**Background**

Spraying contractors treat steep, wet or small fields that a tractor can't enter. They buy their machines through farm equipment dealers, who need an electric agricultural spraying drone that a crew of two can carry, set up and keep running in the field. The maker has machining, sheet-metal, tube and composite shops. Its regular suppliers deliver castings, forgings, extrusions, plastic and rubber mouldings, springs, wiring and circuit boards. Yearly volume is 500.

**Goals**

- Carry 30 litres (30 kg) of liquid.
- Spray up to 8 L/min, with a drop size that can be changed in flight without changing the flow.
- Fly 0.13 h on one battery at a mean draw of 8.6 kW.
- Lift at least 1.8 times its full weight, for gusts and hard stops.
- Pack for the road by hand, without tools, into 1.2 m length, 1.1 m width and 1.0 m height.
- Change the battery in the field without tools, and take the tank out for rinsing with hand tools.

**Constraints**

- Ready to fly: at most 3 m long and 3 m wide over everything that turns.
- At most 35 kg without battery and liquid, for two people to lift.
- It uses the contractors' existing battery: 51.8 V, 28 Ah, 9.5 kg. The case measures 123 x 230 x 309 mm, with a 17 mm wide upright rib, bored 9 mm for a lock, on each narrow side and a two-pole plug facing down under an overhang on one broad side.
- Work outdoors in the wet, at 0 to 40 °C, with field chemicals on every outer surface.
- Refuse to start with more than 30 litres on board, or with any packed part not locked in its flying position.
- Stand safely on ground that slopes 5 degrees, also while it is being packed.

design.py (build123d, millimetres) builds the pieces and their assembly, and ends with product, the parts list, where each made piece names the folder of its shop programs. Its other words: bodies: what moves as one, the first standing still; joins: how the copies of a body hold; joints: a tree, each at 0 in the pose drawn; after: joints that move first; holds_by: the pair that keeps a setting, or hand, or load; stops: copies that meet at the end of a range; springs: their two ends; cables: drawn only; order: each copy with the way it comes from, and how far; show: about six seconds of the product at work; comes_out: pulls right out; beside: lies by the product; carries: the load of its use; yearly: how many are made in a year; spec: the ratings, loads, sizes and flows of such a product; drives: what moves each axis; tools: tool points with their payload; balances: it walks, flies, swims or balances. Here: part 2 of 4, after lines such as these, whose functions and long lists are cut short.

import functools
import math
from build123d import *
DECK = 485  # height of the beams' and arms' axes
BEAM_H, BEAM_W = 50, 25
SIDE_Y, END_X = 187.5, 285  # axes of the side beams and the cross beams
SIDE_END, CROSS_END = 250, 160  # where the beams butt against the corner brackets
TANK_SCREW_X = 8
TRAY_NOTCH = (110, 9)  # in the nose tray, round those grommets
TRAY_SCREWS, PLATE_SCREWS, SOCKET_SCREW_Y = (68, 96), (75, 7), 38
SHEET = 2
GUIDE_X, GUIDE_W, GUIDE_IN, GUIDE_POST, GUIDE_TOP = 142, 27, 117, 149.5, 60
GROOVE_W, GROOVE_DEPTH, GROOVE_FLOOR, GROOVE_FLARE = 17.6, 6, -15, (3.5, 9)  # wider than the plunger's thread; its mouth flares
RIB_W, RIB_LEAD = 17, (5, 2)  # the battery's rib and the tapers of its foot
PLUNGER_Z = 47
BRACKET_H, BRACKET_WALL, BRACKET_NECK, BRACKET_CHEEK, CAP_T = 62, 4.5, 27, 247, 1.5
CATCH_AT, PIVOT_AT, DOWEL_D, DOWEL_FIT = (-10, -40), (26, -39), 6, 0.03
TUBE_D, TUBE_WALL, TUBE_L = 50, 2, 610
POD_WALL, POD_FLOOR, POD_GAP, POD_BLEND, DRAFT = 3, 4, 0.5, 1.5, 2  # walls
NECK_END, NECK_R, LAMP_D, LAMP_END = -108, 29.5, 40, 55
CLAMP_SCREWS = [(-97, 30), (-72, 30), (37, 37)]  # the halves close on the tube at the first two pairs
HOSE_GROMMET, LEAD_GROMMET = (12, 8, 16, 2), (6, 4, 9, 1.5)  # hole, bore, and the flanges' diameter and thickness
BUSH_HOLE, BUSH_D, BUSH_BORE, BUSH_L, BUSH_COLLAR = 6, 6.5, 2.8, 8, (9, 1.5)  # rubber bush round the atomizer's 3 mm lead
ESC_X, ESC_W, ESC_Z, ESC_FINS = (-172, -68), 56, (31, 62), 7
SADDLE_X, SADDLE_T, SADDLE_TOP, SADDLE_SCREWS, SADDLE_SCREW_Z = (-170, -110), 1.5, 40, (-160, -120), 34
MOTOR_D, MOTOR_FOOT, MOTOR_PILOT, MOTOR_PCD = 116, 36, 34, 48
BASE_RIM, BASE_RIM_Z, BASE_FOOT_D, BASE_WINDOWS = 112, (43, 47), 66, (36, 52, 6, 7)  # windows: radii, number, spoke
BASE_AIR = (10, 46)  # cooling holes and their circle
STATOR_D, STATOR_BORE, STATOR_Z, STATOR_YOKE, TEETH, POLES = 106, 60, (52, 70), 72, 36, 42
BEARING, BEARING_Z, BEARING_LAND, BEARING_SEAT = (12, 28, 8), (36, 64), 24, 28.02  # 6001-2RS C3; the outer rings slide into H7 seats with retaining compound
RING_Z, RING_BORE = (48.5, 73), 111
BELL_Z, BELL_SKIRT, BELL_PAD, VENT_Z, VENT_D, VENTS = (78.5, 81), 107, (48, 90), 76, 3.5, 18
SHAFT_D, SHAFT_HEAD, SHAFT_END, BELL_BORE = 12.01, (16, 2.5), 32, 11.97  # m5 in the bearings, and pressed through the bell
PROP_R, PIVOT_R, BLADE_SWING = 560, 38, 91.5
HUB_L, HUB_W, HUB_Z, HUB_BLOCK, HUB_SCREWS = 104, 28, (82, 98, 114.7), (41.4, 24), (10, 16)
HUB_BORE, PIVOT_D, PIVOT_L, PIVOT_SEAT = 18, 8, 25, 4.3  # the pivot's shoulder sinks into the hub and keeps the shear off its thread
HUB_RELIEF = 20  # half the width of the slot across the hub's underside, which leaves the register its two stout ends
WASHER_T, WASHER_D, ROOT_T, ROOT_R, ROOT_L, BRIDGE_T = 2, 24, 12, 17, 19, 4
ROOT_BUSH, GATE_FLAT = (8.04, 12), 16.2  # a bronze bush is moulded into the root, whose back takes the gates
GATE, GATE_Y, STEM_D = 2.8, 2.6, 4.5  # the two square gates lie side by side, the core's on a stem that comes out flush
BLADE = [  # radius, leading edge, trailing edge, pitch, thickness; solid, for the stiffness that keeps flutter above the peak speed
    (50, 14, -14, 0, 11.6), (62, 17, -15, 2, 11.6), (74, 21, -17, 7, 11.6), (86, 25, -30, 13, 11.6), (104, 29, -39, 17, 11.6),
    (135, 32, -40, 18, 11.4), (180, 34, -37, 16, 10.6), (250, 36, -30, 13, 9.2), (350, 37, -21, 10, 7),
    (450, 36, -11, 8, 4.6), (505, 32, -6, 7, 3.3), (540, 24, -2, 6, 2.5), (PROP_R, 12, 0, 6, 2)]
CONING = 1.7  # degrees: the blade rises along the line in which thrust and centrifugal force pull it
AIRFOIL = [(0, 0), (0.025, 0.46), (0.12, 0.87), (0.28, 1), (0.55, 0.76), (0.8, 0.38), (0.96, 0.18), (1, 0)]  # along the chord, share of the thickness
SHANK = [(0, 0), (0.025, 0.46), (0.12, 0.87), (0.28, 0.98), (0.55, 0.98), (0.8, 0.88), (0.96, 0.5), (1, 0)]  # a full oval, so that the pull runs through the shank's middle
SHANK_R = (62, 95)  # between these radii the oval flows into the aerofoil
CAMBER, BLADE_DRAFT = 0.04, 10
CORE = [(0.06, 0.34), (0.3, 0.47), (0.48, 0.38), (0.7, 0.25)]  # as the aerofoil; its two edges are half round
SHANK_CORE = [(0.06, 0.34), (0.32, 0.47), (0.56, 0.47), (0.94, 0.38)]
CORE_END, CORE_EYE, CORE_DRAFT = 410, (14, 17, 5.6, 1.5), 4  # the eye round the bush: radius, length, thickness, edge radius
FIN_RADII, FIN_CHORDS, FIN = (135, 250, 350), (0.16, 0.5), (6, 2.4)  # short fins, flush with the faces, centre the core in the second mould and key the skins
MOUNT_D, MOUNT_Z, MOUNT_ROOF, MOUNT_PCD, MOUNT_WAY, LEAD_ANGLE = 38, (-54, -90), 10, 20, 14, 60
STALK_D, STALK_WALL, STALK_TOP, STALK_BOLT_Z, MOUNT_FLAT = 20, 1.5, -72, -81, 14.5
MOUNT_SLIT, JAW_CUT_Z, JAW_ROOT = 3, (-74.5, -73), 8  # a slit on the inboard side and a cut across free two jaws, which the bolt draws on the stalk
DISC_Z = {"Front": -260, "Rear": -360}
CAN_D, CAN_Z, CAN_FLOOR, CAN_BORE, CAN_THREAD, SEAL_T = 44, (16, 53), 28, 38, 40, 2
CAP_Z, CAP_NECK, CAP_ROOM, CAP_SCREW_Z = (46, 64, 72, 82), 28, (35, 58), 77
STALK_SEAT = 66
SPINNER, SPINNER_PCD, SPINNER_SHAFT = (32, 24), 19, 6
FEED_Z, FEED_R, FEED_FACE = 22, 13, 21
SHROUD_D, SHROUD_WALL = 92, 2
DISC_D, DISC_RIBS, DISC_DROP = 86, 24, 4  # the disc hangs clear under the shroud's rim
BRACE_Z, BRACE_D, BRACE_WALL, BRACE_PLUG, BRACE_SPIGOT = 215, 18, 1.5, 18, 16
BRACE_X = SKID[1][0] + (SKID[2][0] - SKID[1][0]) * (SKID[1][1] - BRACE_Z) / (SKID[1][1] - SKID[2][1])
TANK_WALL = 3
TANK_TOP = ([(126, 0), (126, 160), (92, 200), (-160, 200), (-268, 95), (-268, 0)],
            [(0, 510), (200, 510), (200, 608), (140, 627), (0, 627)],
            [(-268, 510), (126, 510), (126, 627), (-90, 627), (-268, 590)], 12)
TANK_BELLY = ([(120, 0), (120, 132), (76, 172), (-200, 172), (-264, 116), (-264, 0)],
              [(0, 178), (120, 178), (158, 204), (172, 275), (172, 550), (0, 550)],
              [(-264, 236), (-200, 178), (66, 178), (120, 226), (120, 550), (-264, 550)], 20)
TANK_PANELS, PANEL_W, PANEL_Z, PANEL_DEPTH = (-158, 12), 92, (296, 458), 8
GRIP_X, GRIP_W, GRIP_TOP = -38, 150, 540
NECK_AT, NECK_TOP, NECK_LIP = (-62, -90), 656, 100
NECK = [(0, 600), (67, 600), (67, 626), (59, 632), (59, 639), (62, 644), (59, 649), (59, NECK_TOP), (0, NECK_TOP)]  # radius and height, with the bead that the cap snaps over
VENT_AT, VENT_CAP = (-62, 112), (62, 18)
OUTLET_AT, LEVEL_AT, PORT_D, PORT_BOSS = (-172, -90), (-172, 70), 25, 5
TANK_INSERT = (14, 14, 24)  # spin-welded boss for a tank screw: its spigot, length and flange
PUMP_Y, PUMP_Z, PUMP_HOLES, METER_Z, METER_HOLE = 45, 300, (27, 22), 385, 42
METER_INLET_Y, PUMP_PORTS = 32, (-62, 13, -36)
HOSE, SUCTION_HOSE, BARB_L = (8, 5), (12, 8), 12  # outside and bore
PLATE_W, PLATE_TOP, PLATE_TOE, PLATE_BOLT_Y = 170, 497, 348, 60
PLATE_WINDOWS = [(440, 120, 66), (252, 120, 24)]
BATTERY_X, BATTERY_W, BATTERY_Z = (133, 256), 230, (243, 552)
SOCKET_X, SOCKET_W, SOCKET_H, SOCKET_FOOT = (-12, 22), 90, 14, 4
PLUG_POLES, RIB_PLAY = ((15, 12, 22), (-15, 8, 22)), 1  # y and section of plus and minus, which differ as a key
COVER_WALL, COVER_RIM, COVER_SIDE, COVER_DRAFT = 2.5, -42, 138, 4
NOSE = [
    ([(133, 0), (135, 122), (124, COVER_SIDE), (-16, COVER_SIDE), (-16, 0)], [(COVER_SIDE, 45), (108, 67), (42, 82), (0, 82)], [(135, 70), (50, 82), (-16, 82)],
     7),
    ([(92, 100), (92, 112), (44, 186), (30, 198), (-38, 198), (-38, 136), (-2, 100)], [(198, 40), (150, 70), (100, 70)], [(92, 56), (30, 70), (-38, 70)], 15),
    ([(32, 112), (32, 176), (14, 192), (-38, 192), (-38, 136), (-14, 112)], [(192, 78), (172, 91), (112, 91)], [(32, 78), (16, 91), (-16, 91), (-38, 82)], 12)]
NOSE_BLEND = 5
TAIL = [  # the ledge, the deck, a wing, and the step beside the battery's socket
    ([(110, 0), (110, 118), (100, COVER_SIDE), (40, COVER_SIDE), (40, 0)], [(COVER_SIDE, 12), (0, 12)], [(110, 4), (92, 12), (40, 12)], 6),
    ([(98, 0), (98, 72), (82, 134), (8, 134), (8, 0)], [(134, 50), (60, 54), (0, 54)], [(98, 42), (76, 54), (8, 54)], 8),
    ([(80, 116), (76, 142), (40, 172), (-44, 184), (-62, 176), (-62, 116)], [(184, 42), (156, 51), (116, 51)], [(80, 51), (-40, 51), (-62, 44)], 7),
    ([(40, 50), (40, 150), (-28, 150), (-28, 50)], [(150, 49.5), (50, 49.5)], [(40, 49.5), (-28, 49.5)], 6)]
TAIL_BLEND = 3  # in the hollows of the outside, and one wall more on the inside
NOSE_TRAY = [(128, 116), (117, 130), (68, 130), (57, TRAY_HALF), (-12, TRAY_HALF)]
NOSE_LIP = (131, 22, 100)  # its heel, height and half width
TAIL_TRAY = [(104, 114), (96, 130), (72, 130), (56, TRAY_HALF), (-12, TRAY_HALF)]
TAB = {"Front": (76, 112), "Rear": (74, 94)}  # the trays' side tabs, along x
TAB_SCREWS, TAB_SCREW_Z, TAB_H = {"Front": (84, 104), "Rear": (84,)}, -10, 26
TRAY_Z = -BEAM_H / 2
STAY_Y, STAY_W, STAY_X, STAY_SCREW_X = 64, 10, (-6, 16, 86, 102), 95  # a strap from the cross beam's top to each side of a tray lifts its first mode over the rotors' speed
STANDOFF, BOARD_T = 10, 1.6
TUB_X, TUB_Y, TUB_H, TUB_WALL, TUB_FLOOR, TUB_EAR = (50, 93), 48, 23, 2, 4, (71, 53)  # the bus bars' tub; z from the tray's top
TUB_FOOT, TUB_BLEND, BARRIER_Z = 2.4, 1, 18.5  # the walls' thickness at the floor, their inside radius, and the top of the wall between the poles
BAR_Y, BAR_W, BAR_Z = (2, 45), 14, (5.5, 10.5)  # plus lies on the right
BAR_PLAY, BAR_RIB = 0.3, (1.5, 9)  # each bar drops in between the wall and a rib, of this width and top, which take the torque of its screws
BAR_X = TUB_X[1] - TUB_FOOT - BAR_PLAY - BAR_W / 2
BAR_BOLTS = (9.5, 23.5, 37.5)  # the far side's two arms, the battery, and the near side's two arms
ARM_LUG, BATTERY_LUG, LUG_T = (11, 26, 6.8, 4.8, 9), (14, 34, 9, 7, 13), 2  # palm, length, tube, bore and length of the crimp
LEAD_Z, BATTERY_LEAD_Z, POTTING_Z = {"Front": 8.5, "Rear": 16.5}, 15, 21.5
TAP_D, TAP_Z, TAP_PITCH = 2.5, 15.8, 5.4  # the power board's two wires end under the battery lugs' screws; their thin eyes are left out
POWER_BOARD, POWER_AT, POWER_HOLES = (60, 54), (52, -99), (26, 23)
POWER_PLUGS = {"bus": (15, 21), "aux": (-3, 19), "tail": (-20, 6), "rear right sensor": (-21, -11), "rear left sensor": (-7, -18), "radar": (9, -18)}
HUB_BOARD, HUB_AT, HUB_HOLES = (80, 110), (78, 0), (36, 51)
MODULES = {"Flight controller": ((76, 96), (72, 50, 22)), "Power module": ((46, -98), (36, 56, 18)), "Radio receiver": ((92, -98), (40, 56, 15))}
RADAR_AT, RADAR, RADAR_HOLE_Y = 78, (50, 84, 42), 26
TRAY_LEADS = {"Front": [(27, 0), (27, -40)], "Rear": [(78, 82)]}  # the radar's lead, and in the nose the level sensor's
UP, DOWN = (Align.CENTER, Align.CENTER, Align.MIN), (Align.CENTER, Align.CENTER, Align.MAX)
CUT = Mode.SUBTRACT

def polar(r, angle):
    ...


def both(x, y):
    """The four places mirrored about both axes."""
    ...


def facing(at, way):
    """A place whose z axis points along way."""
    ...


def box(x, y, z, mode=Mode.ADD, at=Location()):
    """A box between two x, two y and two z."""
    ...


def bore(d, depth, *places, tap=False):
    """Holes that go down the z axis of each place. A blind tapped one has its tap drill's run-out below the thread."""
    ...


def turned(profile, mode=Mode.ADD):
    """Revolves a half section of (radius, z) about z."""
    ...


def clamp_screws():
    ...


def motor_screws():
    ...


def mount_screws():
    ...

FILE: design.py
def make_speed_controller():
    (x0, x1), (z0, z1) = ESC_X, ESC_Z
    with BuildPart() as case:
        with BuildSketch(Plane.XZ) as side:
            Polygon((x0, SADDLE_TOP + 0.5), (x1, SADDLE_TOP + 0.5), (x1, z1 - 8), (x1 - 10, z1 - 3), (x0 + 26, z1 - 3), (x0 + 22, z1), (x0 + 8, z1),
                    (x0, z1 - 10), align=None)
        extrude(amount=ESC_W / 2, both=True)
        chamfer(case.edges().filter_by(Axis.Z), 2)
        box((x0 + 2, x1 - 2), (-TUBE_D / 2, TUBE_D / 2), (z0, SADDLE_TOP + 1))
        box((x0 + 2, SADDLE_X[1]), (-TUBE_D / 2, TUBE_D / 2), (18, z0))
        bore(TUBE_D, 200, facing((0, 0, 0), (1, 0, 0)))
        for k in range(ESC_FINS + 1):
            y = (k - ESC_FINS / 2) * 6
            box((x0 + 28, x1), (y - 1.8, y + 1.8), (z1 - 11, z1), CUT)
        with BuildSketch(Plane.XY.offset(z0)):  # the feet that stand on the pod's posts
            with Locations((CLAMP_SCREWS[1][0], 0)):
                SlotCenterToCenter(2 * CLAMP_SCREWS[1][1], 10, rotation=90)
        extrude(amount=4)
        bore(4.5, 4, *[Pos(x, y, z0 + 4) for x, y in clamp_screws()[2:4]])
        bore(9, z1 - z0 - 4, *[Pos(x, y, z1) for x, y in clamp_screws()[2:4]])
        bore(3, 8, *[facing((x, s * TUBE_D / 2, SADDLE_SCREW_Z), (0, s, 0)) for x in SADDLE_SCREWS for s in (1, -1)])
    return case.part


def make_lamp_body():
    """Along z from the end of the pod's collar."""
    with BuildPart() as body:
        turned([(0, -14), (LAMP_D / 2 - 0.05, -14), (LAMP_D / 2 - 0.05, 0), (LAMP_D / 2 + 2, 0), (LAMP_D / 2 + 2, 2), (17, 2), (13, -3), (0, -3)])
        with Locations([(x, y, -3.5) for x, y in [(0, 0)] + [polar(8.5, 60 * k) for k in range(6)]]):  # the diodes' domes
            Sphere(3.2)
    return body.part


def make_lamp_lens():
    r = LAMP_D / 2 + 2
    with BuildPart() as lens:
        with BuildSketch(Plane.XZ):
            with BuildLine():
                ThreePointArc((r, 6), (12, 11), (0, 13))
                ThreePointArc((r - 2, 5), (11, 9.3), (0, 11))
                Polyline((r, 6), (r, 2), (r - 2, 2), (r - 2, 5))
                Line((0, 11), (0, 13))
            make_face()
        revolve(axis=Axis.Z)
    return lens.part


# ---------------------------------------------------------------- Motor and propeller; z as in the pod

def base_windows():
    inner, outer, count, spoke = BASE_WINDOWS
    with BuildSketch() as windows:
        Circle(outer)
        Circle(inner, mode=CUT)
        with PolarLocations(outer, count, start_angle=30):
            Rectangle(outer, spoke, mode=CUT)
        fillet(windows.vertices(), 4)
    return windows.sketch


def base_profile():
    seat, land, top = BEARING_SEAT / 2, BEARING_LAND / 2, BEARING_Z[1] + BEARING[2]
    foot, rim, boss = BASE_FOOT_D / 2, BASE_RIM / 2, STATOR_BORE / 2 - 0.025  # room for the adhesive
    return [(seat + 0.5, SHAFT_END), (MOTOR_PILOT / 2 - 0.5, SHAFT_END), (MOTOR_PILOT / 2, SHAFT_END + 0.5), (MOTOR_PILOT / 2, MOTOR_FOOT), (foot, MOTOR_FOOT),
            (foot + 4, BASE_RIM_Z[0] - 3), (rim, BASE_RIM_Z[0]), (rim, BASE_RIM_Z[1]), (foot, BASE_RIM_Z[1]), (foot, STATOR_Z[0]), (boss, STATOR_Z[0]),
            (boss, top - 1), (boss - 1, top), (seat + 0.5, top), (seat, top - 0.5), (seat, BEARING_Z[1]), (land, BEARING_Z[1]),
            (land, BEARING_Z[0] + BEARING[2]), (seat, BEARING_Z[0] + BEARING[2]), (seat, SHAFT_END + 0.5)]


def make_motor_base():
    with BuildPart() as base:
        turned(base_profile())
        extrude(base_windows(), STATOR_Z[0], dir=(0, 0, 1), mode=CUT)
        bore(BASE_AIR[0], 40, *[Pos(*polar(BASE_AIR[1] / 2, 90 * k), BELL_Z[0] - 4) for k in range(4)])
        bore(4, 10, *[facing((x, y, MOTOR_FOOT), (0, 0, -1)) for x, y in motor_screws()], tap=True)
    return base.part


def make_stator():
    with BuildPart() as stack:
        with BuildSketch(Plane.XY.offset(STATOR_Z[0])):
            Circle(STATOR_D / 2)
            Circle(STATOR_D / 2 - 1.5, mode=CUT)
            with PolarLocations(STATOR_D / 2, TEETH, start_angle=180 / TEETH):
                Rectangle(6, 2, mode=CUT)
            with PolarLocations(STATOR_D / 2 - 1, TEETH):
                Rectangle(20, 3.2, align=(Align.MAX, Align.CENTER))
            Circle(STATOR_YOKE / 2)
            Circle(STATOR_BORE / 2, mode=CUT)
        extrude(amount=STATOR_Z[1] - STATOR_Z[0])
    return stack.part


def make_winding():
    inner, length, height = STATOR_YOKE / 2 + 1, 14, STATOR_Z[1] - STATOR_Z[0]
    with BuildPart() as coil:
        with BuildSketch(Plane.YZ.offset(inner)):
            with Locations((0, sum(STATOR_Z) / 2)):
                SlotOverall(height + 6.4, 6.2, rotation=90)
                Rectangle(3.3, height + 0.1, mode=CUT)
        extrude(amount=length)
    with BuildPart() as winding:
        with PolarLocations(0, TEETH):
            add(coil.part)
        turned([(inner - 2, STATOR_Z[0] - 2.5), (inner + 2, STATOR_Z[0] - 2.5), (inner + 2, STATOR_Z[0] - 0.5), (inner - 2, STATOR_Z[0] - 0.5)])  # the phase links
    return winding.part


def make_magnet_ring():
    with BuildPart() as ring:
        turned([(RING_BORE / 2, RING_Z[0]), (MOTOR_D / 2, RING_Z[0]), (MOTOR_D / 2, RING_Z[1]), (RING_BORE / 2, RING_Z[1])])
        with BuildSketch(Plane.XY.offset(STATOR_Z[0])):
            with PolarLocations(STATOR_D / 2 + 0.6, POLES):
                Rectangle(2.5, 6.4, align=(Align.MIN, Align.CENTER))
        extrude(amount=STATOR_Z[1] - STATOR_Z[0])
    return ring.part


def bell_profile():
    r, spigot, shaft = MOTOR_D / 2, RING_BORE / 2 - 0.025, BELL_BORE / 2
    pad, top = BELL_PAD[0] / 2, BELL_PAD[1]
    foot = STATOR_Z[1] + 0.3
    return [(shaft, BELL_Z[0]), (BELL_SKIRT / 2, BELL_Z[0]), (BELL_SKIRT / 2, foot), (spigot - 0.4, foot), (spigot, foot + 0.4), (spigot, RING_Z[1]),
            (r, RING_Z[1]),
            (r, BELL_Z[1] - 1.5), (r - 1.5, BELL_Z[1]), (pad, BELL_Z[1]), (pad, top - 0.5), (pad - 0.5, top),
            (shaft + 0.5, top), (shaft, top - 0.5)]


def bell_vents():
    return [Rot(0, 0, 360 * k / VENTS) * facing((MOTOR_D / 2, 0, VENT_Z), (1, 0, 0)) for k in range(VENTS)]


def make_motor_bell():
    with BuildPart() as bell:
        turned(bell_profile())
        bore(VENT_D, 6, *bell_vents())
        bore(4, BELL_PAD[1] - BELL_Z[0], *[Pos(x, y, BELL_PAD[1]) for x, y in both(*HUB_SCREWS)])
    return bell.part


def shaft_profile():
    r, groove = SHAFT_D / 2, 11.5 / 2  # groove for DIN 471 12 x 1
    under, top = BELL_PAD[1], BELL_PAD[1] + SHAFT_HEAD[1]
    return [(0, top), (SHAFT_HEAD[0] / 2, top), (SHAFT_HEAD[0] / 2, under), (r, under), (r, BEARING_Z[0]), (groove, BEARING_Z[0]),
            (groove, BEARING_Z[0] - 1.1), (r, BEARING_Z[0] - 1.1), (r, SHAFT_END + 0.8), (r - 0.8, SHAFT_END), (0, SHAFT_END)]


def make_motor_shaft():
    with BuildPart() as shaft:
        turned(shaft_profile())
    return shaft.part


def make_shaft_spacer():
    r, length = BEARING[0] / 2 + 0.1, BELL_Z[0] - BEARING_Z[1] - BEARING[2]
    with BuildPart() as spacer:
        turned([(r, 0), (7.9, 0), (7.9, length), (r, length)])
    return spacer.part


def make_blade_hub():
    foot, deck, top = HUB_Z
    with BuildPart() as hub:
        with BuildSketch(Plane.XY.offset(foot)) as plan:
            SlotOverall(HUB_L, HUB_W)
            RectangleRounded(2 * HUB_SCREWS[0] + 12, 2 * HUB_SCREWS[1] + 12, 4)
            fillet([v for v in plan.vertices() if abs(abs(v.Y) - HUB_W / 2) < 0.01 and abs(v.X) < 20], 3.5)
        extrude(amount=deck - foot)
        with BuildSketch(Plane.XY.offset(deck)):
            RectangleRounded(*HUB_BLOCK, 1.5)  # its ends stop the blades
        extrude(amount=top - deck)
        bore(BELL_PAD[0] + 0.1, BELL_PAD[1] - foot, Pos(0, 0, BELL_PAD[1]))
        box((-HUB_RELIEF, HUB_RELIEF), (-HUB_W, HUB_W), (foot, BELL_PAD[1]), CUT)
        bore(HUB_BORE, top, Pos(0, 0, top))
        bore(4.4, deck, *[Pos(x, y, deck) for x, y in both(*HUB_SCREWS)])
        for d, depth in ((6, deck - foot), (PIVOT_D, PIVOT_SEAT)):
            bore(d, depth, *[Pos(s * PIVOT_R, 0, deck) for s in (1, -1)])
    return hub.part


def make_blade_bridge():
    with BuildPart() as bridge:
        with BuildSketch() as flat:
            Rectangle(2 * PIVOT_R, 19)
            with Locations((PIVOT_R, 0), (-PIVOT_R, 0)):
                Circle(HUB_W / 2 - 1)
            fillet([v for v in flat.vertices() if abs(v.Y) > 1], 12)
            with Locations((PIVOT_R, 0), (-PIVOT_R, 0)):
                Circle((PIVOT_D + DOWEL_FIT) / 2, mode=CUT)
        extrude(amount=BRIDGE_T)
    return bridge.part


def blade_point(row, along, off=0.0):
    """A point of a section: along its chord from the leading edge (0 to 1), and off its camber line."""
    r, lead, trail, pitch, _ = row
    rise = max(r - BLADE[1][0], 0) * math.tan(math.radians(CONING))
    y = lead + (trail - lead) * along
    camber = CAMBER * min(pitch / 6, 1) * (lead - trail) * (4 * along * (1 - along) - 0.8)
    return Vector(r - PIVOT_R, y, rise + (y - (lead + trail) / 2 - (lead - trail) / 5) * math.tan(math.radians(pitch)) + camber + off)


def foil_share(row):
    """0 in the shank, 1 in the aerofoil, and a smooth step between them."""
    t = min(max((row[0] - SHANK_R[0]) / (SHANK_R[1] - SHANK_R[0]), 0), 1)
    return t * t * (3 - 2 * t)


def blended(row, shank, foil):
    """A section's table at that row, from the shank's and the aerofoil's."""
    return [[u + (v - u) * foil_share(row) for u, v in zip(a, b)] for a, b in zip(shank, foil)]


def blade_skin(row, side):
    """The upper (1) or lower (-1) edge of a section, from the leading edge to the trailing one."""
    points = [blade_point(row, along, side * share * row[4] / 2) for along, share in blended(row, SHANK, AIRFOIL)]
    steps = [0.0]
    for (a, _), (b, _) in zip(AIRFOIL, AIRFOIL[1:]):
        steps.append(steps[-1] + math.sqrt(b - a))
    lean, thick = math.tan(math.radians(BLADE_DRAFT)), row[4]
    blunt, sharp = Vector(0, -lean, -side) * 1.4 * thick, Vector(0, -lean * 4, -side) * 0.9 * thick
    ends = [Vector(0, -lean, side) * 1.6 * thick, blunt + (sharp - blunt) * foil_share(row)]
    return Edge.make_spline(points, tangents=ends, parameters=steps, scale=False)


def blade_rows():
    """The table's rows and more between them, on curves that never overshoot, so that the loft runs true."""
    rates = [[(v - u) / (b[0] - a[0]) for u, v in zip(a, b)] for a, b in zip(BLADE, BLADE[1:])]
    slopes = [rates[0], *([2 * p * q / (p + q) if p * q > 0 else 0 for p, q in zip(a, b)] for a, b in zip(rates, rates[1:])), rates[-1]]
    rows = []
    for a, b, p, q in zip(BLADE, BLADE[1:], slopes, slopes[1:]):
        h = b[0] - a[0]
        count = max(2, round(h / 22))
        for t in (k / count for k in range(count)):
            rows.append([(1 + 2 * t) * (1 - t) ** 2 * u + t * (1 - t) ** 2 * h * m + t * t * (3 - 2 * t) * v + t * t * (t - 1) * h * n
                         for u, v, m, n in zip(a, b, p, q)])
    return rows + [BLADE[-1]]


def blade_root():
    with BuildPart() as root:
        with BuildSketch() as plan:
            Circle(ROOT_R)
            Rectangle(ROOT_L, 2 * ROOT_R, align=(Align.MIN, Align.CENTER))
            fillet(plan.vertices().group_by(Axis.X)[-1], 4)
            with Locations((-GATE_FLAT, 0)):  # keeps the gate's scar off the hub
                Rectangle(2, ROOT_R, align=(Align.MAX, Align.CENTER), mode=CUT)
        extrude(plan.sketch, ROOT_T / 2, both=True, taper=DRAFT)
    return root.part


def core_skin(row, side):
    """The upper (1) or lower (-1) edge of the core's section, which is half round at both ends."""
    chord, half, core = row[1] - row[2], row[4] / 2, blended(row, SHANK_CORE, CORE)
    ends = [[(along + way * (share * half - x) / chord, off) for x, off in (polar(share * half, angle) for angle in (0, 30, 60, 90))]
            for (along, share), way in ((core[0], 1), (core[-1], -1))]
    points = [blade_point(row, along, side * off) for along, off in ends[0] + [(along, share * half) for along, share in core[1:-1]] + ends[1][::-1]]
    steps = [0, 1, 2, *[3 + 36 * (along - CORE[0][0]) for along, _ in CORE]]
    steps += [steps[-1] + k for k in (1, 2, 3)]
    lean = math.tan(math.radians(CORE_DRAFT))
    tangents = [Vector(0, -lean, way * side) * share * half * math.radians(30) for (_, share), way in ((core[0], 1), (core[-1], -1))]
    return Edge.make_spline(points, tangents=tangents, parameters=steps, scale=False)


def lofted(rows, skin):
    return Solid.make_loft([Wire([skin(row, 1), skin(row, -1)]) for row in rows])


def core_rows():
    return [row for row in blade_rows() if row[0] < CORE_END + 1]


def core_eye():
    r, length, thick, edge = CORE_EYE
    with BuildPart() as eye:
        with BuildSketch() as plan:
            Circle(r)
            Rectangle(length, 2 * r, align=(Align.MIN, Align.CENTER))
            fillet(plan.vertices().group_by(Axis.X)[-1], 2)
        extrude(plan.sketch, thick / 2, both=True, taper=DRAFT)
        levels = eye.edges().group_by(Axis.Z)
        fillet(levels[0] + levels[-1], edge)
    return eye.part


def core_fins():
    """The fins and the gate's stem, which reach the blade's faces."""
    with BuildPart() as fin:
        with BuildSketch() as plan:
            SlotOverall(*FIN)
        extrude(plan.sketch, ROOT_T / 2 + 1, both=True, taper=DRAFT)
    with BuildPart() as stem:
        with Locations(facing((-ROOT_R, GATE_Y, 0), (-1, 0, 0))):
            Cylinder(STEM_D / 2, ROOT_R / 2, align=DOWN)
    return [Pos(blade_point(row, along)) * fin.part for row in BLADE if row[0] in FIN_RADII for along in FIN_CHORDS] + [stem.part]


@functools.cache
def core_blank():
    """The core before its fins and its stem are cut flush with the blade's faces."""
    with BuildPart() as core:
        add(lofted(core_rows(), core_skin))
        add(core_eye())
        add(core_fins())
    return core.part


@functools.cache
def blade_outside():
    with BuildPart() as blade:
        add(lofted(blade_rows(), blade_skin))
        add(blade_root())
    return blade.part


@functools.cache
def make_ccw_core():
    with BuildPart() as core:
        add(core_blank())
        add(blade_outside(), mode=Mode.INTERSECT)
        bore(ROOT_BUSH[1], ROOT_T, Pos(0, 0, ROOT_T / 2))
    return core.part


def make_cw_core():
    with BuildPart() as core:
        add(mirror(make_ccw_core(), Plane.XZ, mode=Mode.PRIVATE))
    return core.part


@functools.cache
def make_ccw_blade():
    """The pivot is the origin, the leading edge lies toward +y."""
    with BuildPart() as blade:
        add(blade_outside())
        add(core_blank(), mode=CUT)
        bore(ROOT_BUSH[1], ROOT_T, Pos(0, 0, ROOT_T / 2))
    return blade.part


def make_cw_blade():
    with BuildPart() as blade:
        add(mirror(make_ccw_blade(), Plane.XZ, mode=Mode.PRIVATE))
    return blade.part


# ---------------------------------------------------------------- Atomizer

def mount_profile():
    r, seat, (top, end) = MOUNT_D / 2, STALK_D / 2 + 0.05, MOUNT_Z
    return [(0, top), (r - 1, top), (r, top - 1), (r, end + 3), (r - 3, end), (seat + 0.6, end), (seat, end + 0.6), (seat, STALK_TOP),
            (MOUNT_WAY / 2, STALK_TOP), (MOUNT_WAY / 2, top - 4), (0, top - 4)]


def lead_hole():
    """Where the atomizer's lead enters the mount, between two screws."""
    return Rot(0, 0, LEAD_ANGLE) * facing((MOUNT_D / 2, 0, MOUNT_Z[0] - MOUNT_ROOF), (1, 0, 0))


def make_stalk_mount():
    """z as in the pod."""
    with BuildPart() as mount:
        turned(mount_profile())
        bore(4, 9, *[Pos(x, y, MOUNT_Z[0]) for x, y in mount_screws()], tap=True)
        for s in (1, -1):
            box((-MOUNT_D, MOUNT_D), (s * MOUNT_FLAT, s * MOUNT_D), (MOUNT_Z[1], STALK_TOP), CUT)
        box((-MOUNT_D, 0), (-MOUNT_SLIT / 2, MOUNT_SLIT / 2), (MOUNT_Z[1], JAW_CUT_Z[1]), CUT)
        box((-MOUNT_D, JAW_ROOT), (-MOUNT_D, MOUNT_D), JAW_CUT_Z, CUT)
        bore(4.3, MOUNT_D, facing((0, MOUNT_D / 2, STALK_BOLT_Z), (0, 1, 0)))
        bore(BUSH_HOLE, MOUNT_D / 2, lead_hole())
    return mount.part


def stalk_length(end):
    return STALK_TOP - DISC_Z[end] - STALK_SEAT


def stalk_holes(end):
    """Place and depth of the cross bolt's hole, and of the one for the tip of the cap's screw."""
    return [(facing((0, STALK_D / 2, STALK_BOLT_Z - STALK_TOP), (0, 1, 0)), STALK_D),
            (facing((-STALK_D / 2, 0, CAP_SCREW_Z - STALK_SEAT - stalk_length(end)), (-1, 0, 0)), 2 * STALK_WALL)]


def stalk(end):
    with BuildPart() as tube:
        Cylinder(STALK_D / 2, stalk_length(end), align=DOWN)
        bore(STALK_D - 2 * STALK_WALL, stalk_length(end), Location())
        for at, depth in stalk_holes(end):
            bore(4.3, depth, at)
    return tube.part


def make_front_stalk():
    return stalk("Front")


def make_rear_stalk():
    return stalk("Rear")


def cap_profile():
    foot, shoulder, neck, top = CAP_Z
    r, thread, seat, face = CAN_D / 2, CAN_THREAD / 2, STALK_D / 2 + 0.05, CAN_Z[1] + SEAL_T
    return [(CAP_ROOM[0] / 2, foot), (thread - 0.8, foot), (thread, foot + 0.8), (thread, face - 2), (thread - 0.8, face - 2), (thread - 0.8, face), (r, face),
            (r, shoulder),
            (CAP_NECK / 2, neck), (CAP_NECK / 2, top - 1), (CAP_NECK / 2 - 1, top), (seat + 0.5, top), (seat, top - 0.5), (seat, STALK_SEAT),
            (BUSH_HOLE / 2, STALK_SEAT), (BUSH_HOLE / 2, CAP_ROOM[1]), (CAP_ROOM[0] / 2, CAP_ROOM[1])]


def make_atomizer_cap():
    with BuildPart() as cap:
        turned(cap_profile())
        bore(4, 6, facing((-CAP_NECK / 2, 0, CAP_SCREW_Z), (-1, 0, 0)))
    return cap.part


def can_profile():
    r, (foot, top) = CAN_D / 2, CAN_Z
    return [(4, foot), (r - 0.5, foot), (r, foot + 0.5), (r, top), (CAN_THREAD / 2, top), (CAN_THREAD / 2, top - 9), (CAN_THREAD / 2 + 0.2, top - 9),
            (CAN_THREAD / 2 + 0.2, top - 12), (CAN_BORE / 2, top - 12), (CAN_BORE / 2, CAN_FLOOR), (4, CAN_FLOOR)]


def make_atomizer_housing():
    port = facing((FEED_FACE, 0, FEED_Z), (1, 0, 0))
    with BuildPart() as housing:
        turned(can_profile())
        bore(3.4, CAN_FLOOR, *[Pos(0, s * SPINNER_PCD / 2, CAN_FLOOR) for s in (1, -1)])
        box((FEED_FACE, CAN_D), (-10, 10), (0, CAN_FLOOR), CUT)  # a flat for the valve's seal
        bore(5, 6, port)
        bore(4.2, 11, port)
        bore(3, FEED_Z, Pos(FEED_R, 0, FEED_Z))  # the liquid falls from here on the disc
    return housing.part


def shroud_outside():
    r, top = SHROUD_D / 2, CAN_Z[0]
    with BuildPart() as cone:
        with BuildSketch(Plane.XZ) as half:
            Polygon((0, top), (CAN_D / 2 + 1, top), (r - 0.3, 5.5), (r, 1), (0, 1), align=None)
            fillet([v for v in half.vertices() if v.X > 1 and v.Y > 2], 3)
        revolve(axis=Axis.Z)
    return cone.part


def make_atomizer_shroud():
    r, top, t = SHROUD_D / 2, CAN_Z[0], SHROUD_WALL
    with BuildPart() as shroud:
        add(shroud_outside())
        with BuildSketch(Plane.XZ) as half:
            Polygon((0, 1), (r - t, 1), (r - t - 0.2, 4), (CAN_D / 2 + 0.5, top - t), (0, top - t), align=None)
            fillet([v for v in half.vertices() if v.X > 1 and v.Y > 2], 1.5)
        revolve(axis=Axis.Z, mode=CUT)
        bore(8, t, Pos(0, 0, top))
        bore(3.4, t, *[Pos(0, s * SPINNER_PCD / 2, top) for s in (1, -1)])
        bore(4, t, Pos(FEED_R, 0, top))
    return shroud.part


def make_spray_disc():
    r = DISC_D / 2
    with BuildPart() as disc:
        turned([(0, -1), (r, -1), (r - 0.1, 1), (5.3, 1), (5, 9), (0, 9)])
        with BuildSketch(Plane.XY.offset(1)):
            with PolarLocations(18, DISC_RIBS):
                Rectangle(r - 19, 1.4, align=(Align.MIN, Align.CENTER))
        extrude(amount=1.5, taper=3)
        with BuildSketch(Plane.XY.offset(1)):  # a D, for the flat on the shaft
            Circle(SPINNER_SHAFT / 2 + 0.02)
            with Locations((SPINNER_SHAFT / 2 - 0.48, 0)):
                Rectangle(4, 8, align=(Align.MIN, Align.CENTER), mode=CUT)
        extrude(amount=8, mode=CUT)
        bore(3.3, 2, Pos(0, 0, 1))
    return disc.part


def make_atomizer_motor():
    with BuildPart() as motor:
        with Locations((0, 0, CAN_FLOOR)):
            Cylinder(SPINNER[0] / 2, SPINNER[1], align=UP)
        chamfer(motor.edges().filter_by(GeomType.CIRCLE), 0.8)
        bore(SPINNER_SHAFT + 0.06, SPINNER[1] - 4, facing((0, 0, CAN_FLOOR), (0, 0, -1)))
        bore(3, 7, *[facing((0, s * SPINNER_PCD / 2, CAN_FLOOR), (0, 0, -1)) for s in (1, -1)])
    return motor.part


def make_atomizer_shaft():
    end = 1 - DISC_DROP
    with BuildPart() as shaft:
        with Locations((0, 0, end)):
            Cylinder(SPINNER_SHAFT / 2, CAN_FLOOR + SPINNER[1] - 4.1 - end, align=UP)
        box((SPINNER_SHAFT / 2 - 0.5, 5), (-4, 4), (end, end + 9), CUT)
        bore(3, 9, facing((0, 0, end), (0, 0, -1)))
    return shaft.part


# ---------------------------------------------------------------- Tank and covers

def faceted(block, inset=0.0, draft=0.0, foot=None):
    """A convex block with rounded edges, inset by so much. Its plan may lean in by draft from the level foot, below which it runs on.
    An outline that ends on the centre plane is mirrored there."""
    plan, end, side, radius = block
    heights = [z for _, z in end + side]
    whole = plan[0][1] == 0
    middle = Vector(sum(x for x, _ in plan) / len(plan), 0 if whole else sum(y for _, y in plan) / len(plan),
                    (min(heights) + max(heights)) / 2 if foot is None else foot)
    closed = foot is None
    faces = []
    for (x0, y0), (x1, y1) in zip(plan, plan[1:] + plan[:1] * (not whole)):
        faces.append((Vector(x0, y0, foot or 0), Vector(y1 - y0, x0 - x1, 0).normalized() + Vector(0, 0, math.tan(math.radians(draft)))))
    for (y0, z0), (y1, z1) in zip(end, end[1:]):
        faces.append((Vector(0, y0, z0), Vector(0, z1 - z0, y0 - y1)))
    for (x0, z0), (x1, z1) in zip(side, side[1:] + side[:1] * closed):
        faces.append((Vector(x0, 0, z0), Vector(z1 - z0, 0, x0 - x1)))
    if whole:
        faces += [(Vector(p.X, -p.Y, p.Z), Vector(n.X, -n.Y, n.Z)) for p, n in faces if abs(n.Y) > 1e-6]
    if not closed:
        faces.append((Vector(0, 0, foot - 2 * radius), Vector(0, 0, -1)))
    with BuildPart() as core:
        with Locations(middle):
            Box(1000, 1000, 1000)
        for point, normal in faces:
            facet = Plane(point - normal.normalized() * radius, z_dir=normal)
            if max((Vector(v) - facet.origin).dot(facet.z_dir) for v in core.vertices()) > 0.01:
                split(bisect_by=facet, keep=Keep.BOTTOM)
        offset(amount=radius - inset, kind=Kind.ARC)
    return core.part


def creases(solid, hollow):
    """The sharp edges of a solid that are hollow, or those that stand out."""
    sides = {}
    for face in solid.faces():
        for edge in face.edges():
            sides.setdefault(edge, []).append(face)
    normals = {edge: [face.normal_at(edge @ 0.5) for face in faces] for edge, faces in sides.items() if len(faces) == 2}
    return [edge for edge, (a, b) in normals.items() if a.get_angle(b) > 3 and solid.is_inside(edge @ 0.5 + (a - b).normalized() * 0.3) == hollow]


def tank_body(inset):
    """The tank's outside, or its room if it is inset by the wall."""
    side = max(y for _, y in TANK_BELLY[0])
    floor = side - PANEL_DEPTH
    with BuildPart() as body:
        add(faceted(TANK_TOP, inset))
        add(faceted(TANK_BELLY, inset))
        fillet(creases(body.part, True), 2.5 + inset)
        for x in TANK_PANELS:  # sunk panels stiffen the sides
            w, (z0, z1) = PANEL_W / 2, PANEL_Z
            panel = faceted(([(x - w + 12, floor), (x + w - 12, floor), (x + w + 28, floor + 40), (x - w - 28, floor + 40)],
                             [(floor + 40, z1 + 28), (floor, z1 - 12), (floor, z0 + 12), (floor + 40, z0 - 28)],
                             [(x - w - 28, z0 - 6), (x - w - 6, z0 - 28), (x + w + 6, z0 - 28), (x + w + 28, z0 - 6), (x + w + 28, z1 + 28),
                              (x - w - 28, z1 + 28)], 8), -inset)
            add([panel, mirror(panel, Plane.XZ, mode=Mode.PRIVATE)], mode=CUT)
        fillet([e for e in creases(body.part, False) if e.center().Z < PANEL_Z[1] + 5], 8 - inset)
        w = GRIP_W / 2
        grip = faceted(([(GRIP_X - w - 20, side + 1), (GRIP_X + w + 20, side + 1), (GRIP_X + w + 20, side + 40), (GRIP_X - w - 20, side + 40)],
                        [(side + 40, GRIP_TOP + 6), (side, GRIP_TOP - 3)],
                        [(GRIP_X - w - 16, 490), (GRIP_X + w + 16, 490), (GRIP_X + w - 12, GRIP_TOP + 6), (GRIP_X - w + 12, GRIP_TOP + 6)], 8), -inset)
        add([grip, mirror(grip, Plane.XZ, mode=Mode.PRIVATE)], mode=CUT)
        fillet([e for e in creases(body.part, False) if DECK < e.center().Z < GRIP_TOP + 5 and abs(e.center().X - GRIP_X) < GRIP_W], 5 - inset)
        with BuildSketch(Plane.XZ.offset(-NECK_AT[1])) as neck:
            Polygon(*[(NECK_AT[0] + r, z) for r, z in NECK], align=None)
            fillet([v for v in neck.vertices() if v.X > NECK_AT[0] + 1 and v.Y > NECK[0][1]], 4)
            if inset:
                offset(amount=-inset)
                with Locations((NECK_AT[0], NECK[0][1] + inset)):
                    Rectangle(2 * inset, NECK_TOP - NECK[0][1] - 2 * inset, align=(Align.MIN, Align.MIN))
        revolve(axis=Axis((*NECK_AT, 0), (0, 0, 1)))
    return body.part


@functools.cache
def tank_skin():
    return tank_body(0)


def tank_ports():
    """The places of the vent, the outlet and the level sensor, z out of the tank."""
    return [Pos(*VENT_AT, TANK_TOP[1][-1][1]), *[Pos(*at, TANK_BELLY[1][0][1]) * Rot(0, 180, 0) for at in (OUTLET_AT, LEVEL_AT)]]


def tank_inserts():
    """On the belly's sides, behind the side beams."""
    return [facing((TANK_SCREW_X, s * TANK_BELLY[1][-2][0], DECK), (0, s, 0)) for s in (-1, 1)]


def make_tank():
    with BuildPart() as tank:
        add(tank_skin())
        add(tank_body(TANK_WALL), mode=CUT)
        bore(NECK_LIP, 2 * TANK_WALL, Pos(*NECK_AT, NECK_TOP))
        bore(PORT_D, 2 * TANK_WALL, *tank_ports())
        bore(TANK_INSERT[0], 2 * TANK_WALL, *tank_inserts())
    return tank.part


def cover_body(end, inset):
    with BuildPart() as body:
        for k, block in enumerate(NOSE if end == "Front" else TAIL):
            solid = faceted(block, inset, COVER_DRAFT, COVER_RIM)
            add(solid if block[0][0][1] == 0 else [solid, mirror(solid, Plane.XZ, mode=Mode.PRIVATE)])
            if end == "Rear" and k:  # each block is blended into those before it
                box((-100, 200), (-250, 250), (-100, COVER_RIM - TAIL_BLEND), CUT)
                fillet(creases(body.part, True), TAIL_BLEND + inset)
        if end == "Front":
            fillet(creases(body.part, True), NOSE_BLEND)
    return body.part


@functools.cache
def cover_skin(end):
    return cover_body(end, 0)


def tab_screws(end):
    """On the outer face of a cover's sides, z outward."""
    y = COVER_SIDE - (TAB_SCREW_Z - COVER_RIM) * math.tan(math.radians(COVER_DRAFT))
    return [facing((x, s * y, TAB_SCREW_Z), (0, *polar(1, 90 - s * (90 - COVER_DRAFT)))) for x in TAB_SCREWS[end] for s in (1, -1)]


@functools.cache
def cover_moulding(end):
    """The shell, with its rim stepped over the beam, the brackets and the socket or the radar's view."""
    with BuildPart() as cover:
        add(cover_skin(end))
        add(cover_body(end, COVER_WALL), mode=CUT)
        box((-100, 200), (-250, 250), (-100, COVER_RIM), CUT)
        box((-100, BEAM_W / 2 + 3), (-250, 250), (-100, BEAM_H / 2), CUT)
        for s in (1, -1):
            box((-100, BEAM_W / 2 + 3), (s * (CROSS_END - 2), s * 250), (-100, BRACKET_H / 2 + 2), CUT)
            box((-100, 60), (s * 176, s * 250), (-100, BRACKET_H / 2 + 2), CUT)
        if end == "Front":
            box((122, 200), (-250, 250), (-100, -2), CUT)
        else:
            with BuildSketch(Plane.YZ):
                with Locations((0, BEAM_H / 2)):
                    Trapezoid(SOCKET_W + 4, SOCKET_H + 0.5, 90 - COVER_DRAFT, align=(Align.CENTER, Align.MIN))
            extrude(amount=30, mode=CUT)
    return cover.part


def cover(end):
    with BuildPart() as shell:
        add(cover_moulding(end))
        bore(3.4, 2 * COVER_WALL, *tab_screws(end))
    return shell.part


def make_front_cover():
    return cover("Front")


def make_rear_cover():
    return cover("Rear")


def standoffs(end):
    (x, y), holes = (HUB_AT, HUB_HOLES) if end == "Front" else (POWER_AT, POWER_HOLES)
    return [(x + i, y + j) for i, j in both(*holes)]


def module_screws():
    return [(x, y + s * (size[1] / 2 - 6)) for (x, y), size in MODULES.values() for s in (1, -1)]


def radar_screws():
    return [(RADAR_AT, s * RADAR_HOLE_Y) for s in (1, -1)]

def tray_nuts(end):
    """The clinch nuts under a tray: for the stays, and in the tail for the tub."""
    return [(x, s * y) for x, y in [(STAY_SCREW_X, STAY_Y)] + [TUB_EAR] * (end == "Rear") for s in (1, -1)]


def tab_heel():
    """y at which a tab's inner face meets the tray's top."""
    return COVER_SIDE - (TRAY_Z - COVER_RIM) * math.tan(math.radians(COVER_DRAFT)) - (COVER_WALL + SHEET) / math.cos(math.radians(COVER_DRAFT))


def tray_plan(end):
    """The flat part of a tray, with its holes; z = 0."""
    half = NOSE_TRAY if end == "Front" else TAIL_TRAY
    holes = [(p, 3.4) for p in [(0, s * y) for y in TRAY_SCREWS for s in (1, -1)] + standoffs(end) + radar_screws() + module_screws() * (end == "Front")]
    with BuildSketch() as plan:
        Polygon(*[(x, -y) for x, y in half[::-1]], *half, align=None)
        if end == "Front":
            with Locations((TRAY_NOTCH[1], 0)):
                RectangleRounded(30, TRAY_NOTCH[0], 6, align=(Align.MAX, Align.CENTER), mode=CUT)
        for at, d in holes + [(p, 4.2) for p in tray_nuts(end)] + [(p, LEAD_GROMMET[0]) for p in TRAY_LEADS[end]]:
            with Locations(at):
                Circle(d / 2, mode=CUT)
    return plan.sketch


def flange(heel, angle, height, span, plane):
    """A flange bent up from a tray, in a plane whose x points out over the bend; heel is where its inner face meets the tray's top."""
    back, rise = SHEET * math.tan(math.radians(angle / 2)), polar(height, angle)
    out = polar(SHEET, angle - 90)
    with BuildSketch(plane.offset(span[0])) as edge:
        Polygon((heel - 8, TRAY_Z), (heel - 8, TRAY_Z - SHEET), (heel + back, TRAY_Z - SHEET), (heel + rise[0] + out[0], TRAY_Z + rise[1] + out[1]),
                (heel + rise[0], TRAY_Z + rise[1]), (heel, TRAY_Z), align=None)
        fillet(edge.vertices().sort_by_distance((heel + back, TRAY_Z - SHEET))[0], 2 * SHEET)
        fillet(edge.vertices().sort_by_distance((heel, TRAY_Z))[0], SHEET)
    return extrude(edge.sketch, span[1] - span[0], dir=plane.z_dir, mode=Mode.PRIVATE)


def tray(end):
    with BuildPart() as plate:
        extrude(Pos(0, 0, TRAY_Z) * tray_plan(end), SHEET, dir=(0, 0, -1))
        tab = flange(tab_heel(), 90 + COVER_DRAFT, TAB_H, TAB[end], Plane.YZ)
        add([tab, mirror(tab, Plane.XZ, mode=Mode.PRIVATE)])
        if end == "Front":
            add(flange(NOSE_LIP[0], 90, NOSE_LIP[1], (-NOSE_LIP[2], NOSE_LIP[2]), Plane.XZ))
        bore(4.2, 3 * SHEET, *tab_screws(end))
    return plate.part


def make_front_tray():
    return tray("Front")


def make_rear_tray():
    return tray("Rear")


def make_tray_stay():
    """From the cross beam's top down to the tray; x and z as for the trays."""
    top, foot = BEAM_H / 2, TRAY_Z
    start, knee, ankle, end = STAY_X
    back = SHEET * math.tan(math.atan2(top - foot, ankle - knee) / 2)
    bends = {(knee, top): SHEET, (ankle, foot): 2 * SHEET, (ankle + back, foot + SHEET): SHEET, (knee + back, top + SHEET): 2 * SHEET}
    with BuildPart() as stay:
        with BuildSketch(Plane.XZ) as edge:
            Polygon((start, top), (knee, top), (ankle, foot), (end, foot), (end, foot + SHEET), (ankle + back, foot + SHEET), (knee + back, top + SHEET),
                    (start, top + SHEET), align=None)
            for at, radius in bends.items():
                fillet(edge.vertices().sort_by_distance(at)[0], radius)
        extrude(amount=STAY_W / 2, both=True)
        bore(3.4, SHEET, *stay_screws())
    return stay.part


def stay_screws():
    return [Pos(0, 0, BEAM_H / 2 + SHEET), Pos(STAY_SCREW_X, 0, TRAY_Z + SHEET)]


def pump_screws():
    """y and z, on the pump plate."""
    return [(s * PUMP_Y + y, PUMP_Z + z) for s in (1, -1) for y, z in both(*PUMP_HOLES)] + [(s * METER_HOLE, METER_Z) for s in (1, -1)]


def plate_screws():
    """y and z, on the front cross beam."""
    return [(y, DECK + z) for y, z in both(*PLATE_SCREWS)]


def make_pump_plate():
    """Hangs on the front cross beam's inner face and stands on the brace; x and z as in the aircraft."""
    x, z = BEAM_W / 2 - END_X, BRACE_Z + BRACE_D / 2
    with BuildPart() as plate:
        with BuildSketch(Plane.XZ) as edge:
            Polygon((x, PLATE_TOP), (x, z + SHEET), (-PLATE_TOE, z + SHEET), (-PLATE_TOE, z), (x + SHEET, z), (x + SHEET, PLATE_TOP), align=None)
            fillet(edge.vertices().sort_by_distance((x + SHEET, z))[0], 2 * SHEET)
            fillet(edge.vertices().sort_by_distance((x, z + SHEET))[0], SHEET)
        extrude(amount=PLATE_W / 2, both=True)
        with BuildSketch(Plane.YZ.offset(x)):
            for z_mid, width, height in PLATE_WINDOWS:
                with Locations((0, z_mid)):
                    RectangleRounded(width, height, 10)
        extrude(amount=SHEET, mode=CUT)
        bore(4.5, SHEET, *[facing((x + SHEET, y, h), (1, 0, 0)) for y, h in pump_screws()])
        bore(3.4, SHEET, *[facing((x + SHEET, y, h), (1, 0, 0)) for y, h in plate_screws()])
        bore(5, SHEET, *[Pos(-BRACE_X, s * PLATE_BOLT_Y, z + SHEET) for s in (1, -1)])
    return plate.part


def board(size, holes, wires=()):
    with BuildPart() as laminate:
        with BuildSketch():
            RectangleRounded(*size, 3)
            with Locations(holes):
                Circle(3.2 / 2, mode=CUT)
        extrude(amount=BOARD_T)
        for at in wires:
            bore(1.4, BOARD_T, Pos(*at, BOARD_T))
    return laminate.part


def make_power_board():
    x, y = POWER_PLUGS["bus"]
    return board(POWER_BOARD, both(*POWER_HOLES), [(x + s * TAP_PITCH / 2, y) for s in (1, -1)])


def make_hub_board():
    return board(HUB_BOARD, both(*HUB_HOLES))


# ---------------------------------------------------------------- Power bus; x and y as for the tail tray, z from its top

def tub_plan(inset):
    with BuildSketch() as plan:
        with Locations((sum(TUB_X) / 2, 0)):
            RectangleRounded(TUB_X[1] - TUB_X[0] - 2 * inset, 2 * (TUB_Y - inset), 3.6 - inset)
    return plan.sketch


def tub_room(top):
    """The tub's inside up to that height, before its barrier and the bars' seats."""
    with BuildPart() as room:
        extrude(Pos(0, 0, TUB_FLOOR) * tub_plan(TUB_FOOT), top - TUB_FLOOR, taper=-DRAFT / 2)
    return room.part


@functools.cache
def tub_outside():
    """The tub with the hollow under its floor still filled. A barrier parts the poles, and each bar lies on two pads behind a rib."""
    with BuildPart() as tub:
        extrude(tub_plan(0), TUB_H, taper=DRAFT / 2)
        with BuildSketch():
            with Locations((TUB_EAR[0], 0)):
                SlotCenterToCenter(2 * TUB_EAR[1], 10, rotation=90)
        extrude(amount=TUB_WALL + 0.5, taper=DRAFT / 2)
        add(tub_room(TUB_H + 1), mode=CUT)
        with BuildSketch(Plane.XY.offset(TUB_FLOOR)):
            with Locations((sum(TUB_X) / 2, 0)):
                Rectangle(TUB_X[1] - TUB_X[0] - TUB_FOOT, TUB_FOOT)
        extrude(amount=BARRIER_Z - TUB_FLOOR, taper=DRAFT / 2)
        with BuildSketch(Plane.XY.offset(TUB_FLOOR)):
            with Locations((BAR_X - BAR_W / 2 - BAR_PLAY - BAR_RIB[0] / 2, 0)):
                Rectangle(BAR_RIB[0], 2 * TUB_Y - TUB_FOOT)
        extrude(amount=BAR_RIB[1] - TUB_FLOOR, taper=DRAFT / 2)
        with BuildSketch(Plane.XY.offset(TUB_FLOOR)):
            with Locations([(BAR_X, s * (a + b) / 2) for a, b in zip(BAR_BOLTS, BAR_BOLTS[1:]) for s in (1, -1)]):
                SlotOverall(BAR_W - 5, TUB_WALL)
        extrude(amount=BAR_Z[0] - TUB_FLOOR, taper=DRAFT)
        fillet(creases(tub.part, True), TUB_BLEND)
    return tub.part


@functools.cache
def tub_moulding():
    with BuildPart() as hollow:  # clears the heads of the radar's screws
        extrude(tub_plan(TUB_WALL), TUB_FLOOR - TUB_WALL, taper=DRAFT)
        fillet(hollow.edges().group_by(Axis.Z)[-1], TUB_BLEND)
    with BuildPart() as tub:
        add(tub_outside())
        add(hollow.part, mode=CUT)
        bore(3.4, TUB_WALL + 0.5, *tub_screws())
    return tub.part


def tub_screws():
    return [Pos(TUB_EAR[0], s * TUB_EAR[1], TUB_WALL + 0.5) for s in (1, -1)]


def tub_leads():
    """Where each lead passes the tub's wall, its diameter, and how far in its lug ends."""
    def hole(y, z, d, lug):
        return facing((TUB_X[0], y, z), (-1, 0, 0)), d, BAR_X - lug[1] + lug[0] / 2 - TUB_X[0]

    return [lead for s in (1, -1) for lead in (hole(s * BAR_BOLTS[1], BATTERY_LEAD_Z, 10, BATTERY_LUG),
                                               *[hole(s * y, z, 6, ARM_LUG) for y in BAR_BOLTS[::2] for z in LEAD_Z.values()])]


def make_bus_tub():
    with BuildPart() as tub:
        add(tub_moulding())
        for at, d, _ in tub_leads():
            bore(d, TUB_WALL + 1, at)
    return tub.part


def bar_bolts():
    return [Pos(0, y - sum(BAR_Y) / 2, BAR_Z[1] - BAR_Z[0]) for y in BAR_BOLTS]


def make_bus_bar():
    with BuildPart() as bar:
        Box(BAR_W, BAR_Y[1] - BAR_Y[0], BAR_Z[1] - BAR_Z[0], align=UP)
        bore(6, BAR_Z[1] - BAR_Z[0], *bar_bolts())
    return bar.part


@functools.cache
def make_lug(size):
    """A tube lug for M6; its palm lies on z = 0, and the lead leaves along +x."""
    palm, length, tube, way, crimp = size
    end, neck = length - palm / 2, BAR_W / 2 + 1
    with BuildPart() as lug:
        with BuildSketch():
            Circle(palm / 2)
            Rectangle(neck, palm, align=(Align.MIN, Align.CENTER))
            Circle(6.4 / 2, mode=CUT)
        extrude(amount=LUG_T)
        with BuildSketch(Plane.XZ):
            Polygon((neck, 0), (end - crimp, 0), (end - crimp, tube), (neck, LUG_T), align=None)
        extrude(amount=tube / 2, both=True)
        with Locations(facing((end, 0, tube / 2), (1, 0, 0))):
            Cylinder(tube / 2 - 0.05, crimp, align=DOWN)
            Cylinder(way / 2, crimp, align=DOWN, mode=CUT)
    return lug.part


def make_bus_potting():
    """Poured when the leads are bolted on: it fills the tub over all live metal. The bars close their own seats."""
    inside = [("Bus bar", make_bus_bar()), ("Arm lug", make_lug(ARM_LUG)), ("Battery lug", make_lug(BATTERY_LUG)),
              *[(name, make_screw(SCREWS[name])) for name in ("Arm lug screw", "Battery lug screw")]]
    with BuildPart() as poured:
        add(tub_room(POTTING_Z))
        add([tub_outside(), *[BUS.inverse() * copy for name, shape in inside for copy in placed(name, shape)]], mode=CUT)
        box((BAR_X - BAR_W / 2 - BAR_PLAY - BAR_RIB[0] / 2, TUB_X[1]), (-TUB_Y, TUB_Y), (0, BAR_Z[1]), CUT)
        for at, d, depth in tub_leads():
            bore(d + 0.6, depth + 0.1, at)
        bore(TAP_D + 0.6, POTTING_Z - TAP_Z + 1, *[Pos(BAR_X, s * BAR_BOLTS[1], POTTING_Z) for s in (1, -1)])
    with BuildPart() as potting:
        add(poured.solids().sort_by(SortBy.VOLUME)[-1])
    return potting.part


# ---------------------------------------------------------------- Bought units

def handle_screws():
    return [Pos(sum(BATTERY_X) / 2, s * 82, BATTERY_Z[1]) for s in (1, -1)]


def make_battery():
    """In the aircraft's coordinates."""
    (x0, x1), (z0, z1), half = BATTERY_X, BATTERY_Z, BATTERY_W / 2
    seat, foot, crest = DECK + BEAM_H / 2 + SOCKET_H, DECK + GROOVE_FLOOR, GUIDE_IN + GROOVE_DEPTH - RIB_PLAY
    with BuildPart() as pack:
        box(BATTERY_X, (-half, half), BATTERY_Z)
        chamfer(pack.edges().filter_by(Axis.Z).group_by(Axis.X)[-1], 8)
        fillet(pack.edges().group_by(Axis.Z)[-1] + pack.edges().group_by(Axis.Z)[0], 5)
        for s in (1, -1):
            box((x0 + 14, x0 + 78), (s * (half - 1.5), s * half), (z0 + 16, z0 + 135), CUT)  # sunk panels and the lid's seam
            box((x0 + 90, x0 + 93), (s * (half - 1.5), s * half), (z0 + 10, z1 - 30), CUT)
            box((x0, x1), (s * (half - 1), s * half), (z1 - 24, z1 - 22), CUT)
            with BuildSketch(Plane.YZ.offset(GUIDE_X)):  # the rib that slides in the guide
                Polygon((s * (half - 2), foot), (s * (crest - RIB_LEAD[1]), foot), (s * crest, foot + 2 * RIB_LEAD[0]), (s * crest, z1 - 7), (s * (half - 2), z1 - 7),
                        align=None)
            extrude(amount=RIB_W / 2, both=True)
            bore(9, 10, facing((GUIDE_X, s * (GUIDE_IN + GROOVE_DEPTH), DECK + PLUNGER_Z), (0, s, 0)))
        chamfer([e for e in pack.edges().filter_by(Axis.Y) if abs(e.center().Z - foot) < 0.01], RIB_LEAD[0])
        with BuildSketch(Plane.XY.offset(seat)):  # the nose, with the plug under it
            with Locations((x1 + 13, 0)):
                RectangleRounded(50, SOCKET_W, 8)
        extrude(amount=z1 - seat - 1)
        for y, thick, wide in PLUG_POLES:
            box((END_X - thick / 2, END_X + thick / 2), (y - wide / 2, y + wide / 2), (seat - 10, seat))
        chamfer([e for e in pack.edges() if abs(e.center().Z - seat + 10) < 0.01 and e.center().X > x1], 1.5)
        with Locations((x1 + 16, -22, z1 - 1)):
            Cylinder(9, 3, align=UP)  # the power button
        box((x0 + 34, x1 - 34), (-72, 72), (z1 - 12, z1), CUT)  # the handle's well
        bore(4, 10, *handle_screws())
    return pack.part


def make_battery_handle():
    top = BATTERY_Z[1]
    with BuildPart() as handle:
        with BuildSketch(Plane.YZ.offset(sum(BATTERY_X) / 2)) as side:
            Polygon((-98, top), (-74, top), (-56, top + 12), (56, top + 12), (74, top), (98, top), (62, top + 23), (-62, top + 23), align=None)
            fillet([v for v in side.vertices() if v.Y > top + 1], 20)
        extrude(amount=15, both=True)
        bore(4.5, 4, *[at * Pos(0, 0, 4) for at in handle_screws()])
        bore(8, 20, *[at * Pos(0, 0, 24) for at in handle_screws()])
    return handle.part


def make_battery_socket():
    z = BEAM_H / 2
    with BuildPart() as socket:
        box(SOCKET_X, (-SOCKET_W / 2, SOCKET_W / 2), (z, z + SOCKET_H))
        fillet(socket.edges().filter_by(Axis.Z), 3)
        for y, thick, wide in PLUG_POLES:
            with Locations((0, y, z + 3)):
                Box(thick + 0.6, wide + 0.6, SOCKET_H, align=UP, mode=CUT)
        screws = [Pos(0, s * SOCKET_SCREW_Y, z + SOCKET_H) for s in (1, -1)]
        bore(3.4, SOCKET_H, *screws)
        bore(6.5, SOCKET_H - SOCKET_FOOT, *screws)
    return socket.part


def make_plunger_body():
    with BuildPart() as body:
        Cylinder(8, 26, align=DOWN)
        chamfer(body.edges().group_by(Axis.Z)[0], 0.9)
        with BuildSketch():
            RegularPolygon(19 / 2, 6, major_radius=False)
        extrude(amount=8)
        Cylinder(4.03, 100, mode=CUT)
    return body.part


def make_plunger_knob():
    with BuildPart() as plunger:
        with BuildSketch(Plane.XZ) as half:
            Polygon((0, -34), (3.4, -34), (4, -33.4), (4, 8.3), (9.5, 8.3), (10, 18), (15.5, 25), (15.5, 33), (8, 37.3), (0, 37.3), align=None)
            fillet([v for v in half.vertices() if v.X > 1 and v.Y > 10], 4)
        revolve(axis=Axis.Z)
    return plunger.part


def make_antenna():
    """A blade aerial on an M6 stud, hanging from z = 0."""
    with BuildPart() as antenna:
        Cylinder(3, 8, align=UP)
        Cylinder(8, 22, align=DOWN)
        with BuildSketch(Plane.XY.offset(-18)):
            RectangleRounded(21, 10, 4)
        extrude(amount=-86)
        fillet(antenna.edges().group_by(Axis.Z)[0], 2)
    return antenna.part


def make_gnss_antenna():
    with BuildPart() as antenna:
        Cylinder(12, 52, align=UP)
        fillet(antenna.edges().group_by(Axis.Z)[-1], 5)
    return antenna.part


def module(name, fins=0):
    length, width, height = MODULES[name][1]
    with BuildPart() as case:
        Box(length, width, height, align=UP)
        fillet(case.edges().filter_by(Axis.Z), 4)
        chamfer(case.edges().group_by(Axis.Z)[-1], 1)
        if fins:
            with Locations((0, 0, height)), GridLocations(0, 5, 1, fins):
                Box(length - 14, 2.5, 6, mode=CUT)
        with Locations((0, 0, height)), GridLocations(0, 14, 1, 3):  # keyed sockets
            Box(22, 6, 8, mode=CUT)
        bore(3, 6, *[facing((0, s * (width / 2 - 6), 0), (0, 0, -1)) for s in (1, -1)])
    return case.part


def make_flight_controller():
    return module("Flight controller", 8)


def make_power_module():
    return module("Power module", 9)


def make_radio_receiver():
    return module("Radio receiver")


def radar(height, camera):
    with BuildPart() as case:
        Box(*RADAR[:2], height, align=DOWN)
        fillet(case.edges().filter_by(Axis.Z), 6)
        chamfer(case.edges().group_by(Axis.Z)[0], 3)
        if camera:
            with Locations(facing((RADAR[0] / 2, 0, -height + 14), (1, 0, 0))):
                Cylinder(8, 12)
        bore(3, 6, *[Pos(0, s * RADAR_HOLE_Y) for s in (1, -1)])
    return case.part


def make_obstacle_radar():
    return radar(RADAR[2], True)


def make_terrain_radar():
    return radar(18, False)


@functools.cache
def hose_tail(hose):
    """A barb for that hose, standing on z = 0."""
    r = hose[1] / 2
    with BuildPart() as tail:
        turned([(r - 1.1, 0), (r + 0.1, 0), (r + 0.1, BARB_L - 4), (r + 0.6, BARB_L - 4), (r - 0.1, BARB_L), (r - 1.1, BARB_L)])
    return tail.part


def pump_ports():
    """The inlet and the outlet."""
    x, y, z = PUMP_PORTS
    return [facing((x, s * y, z), (-1, 0, 0)) for s in (-1, 1)]
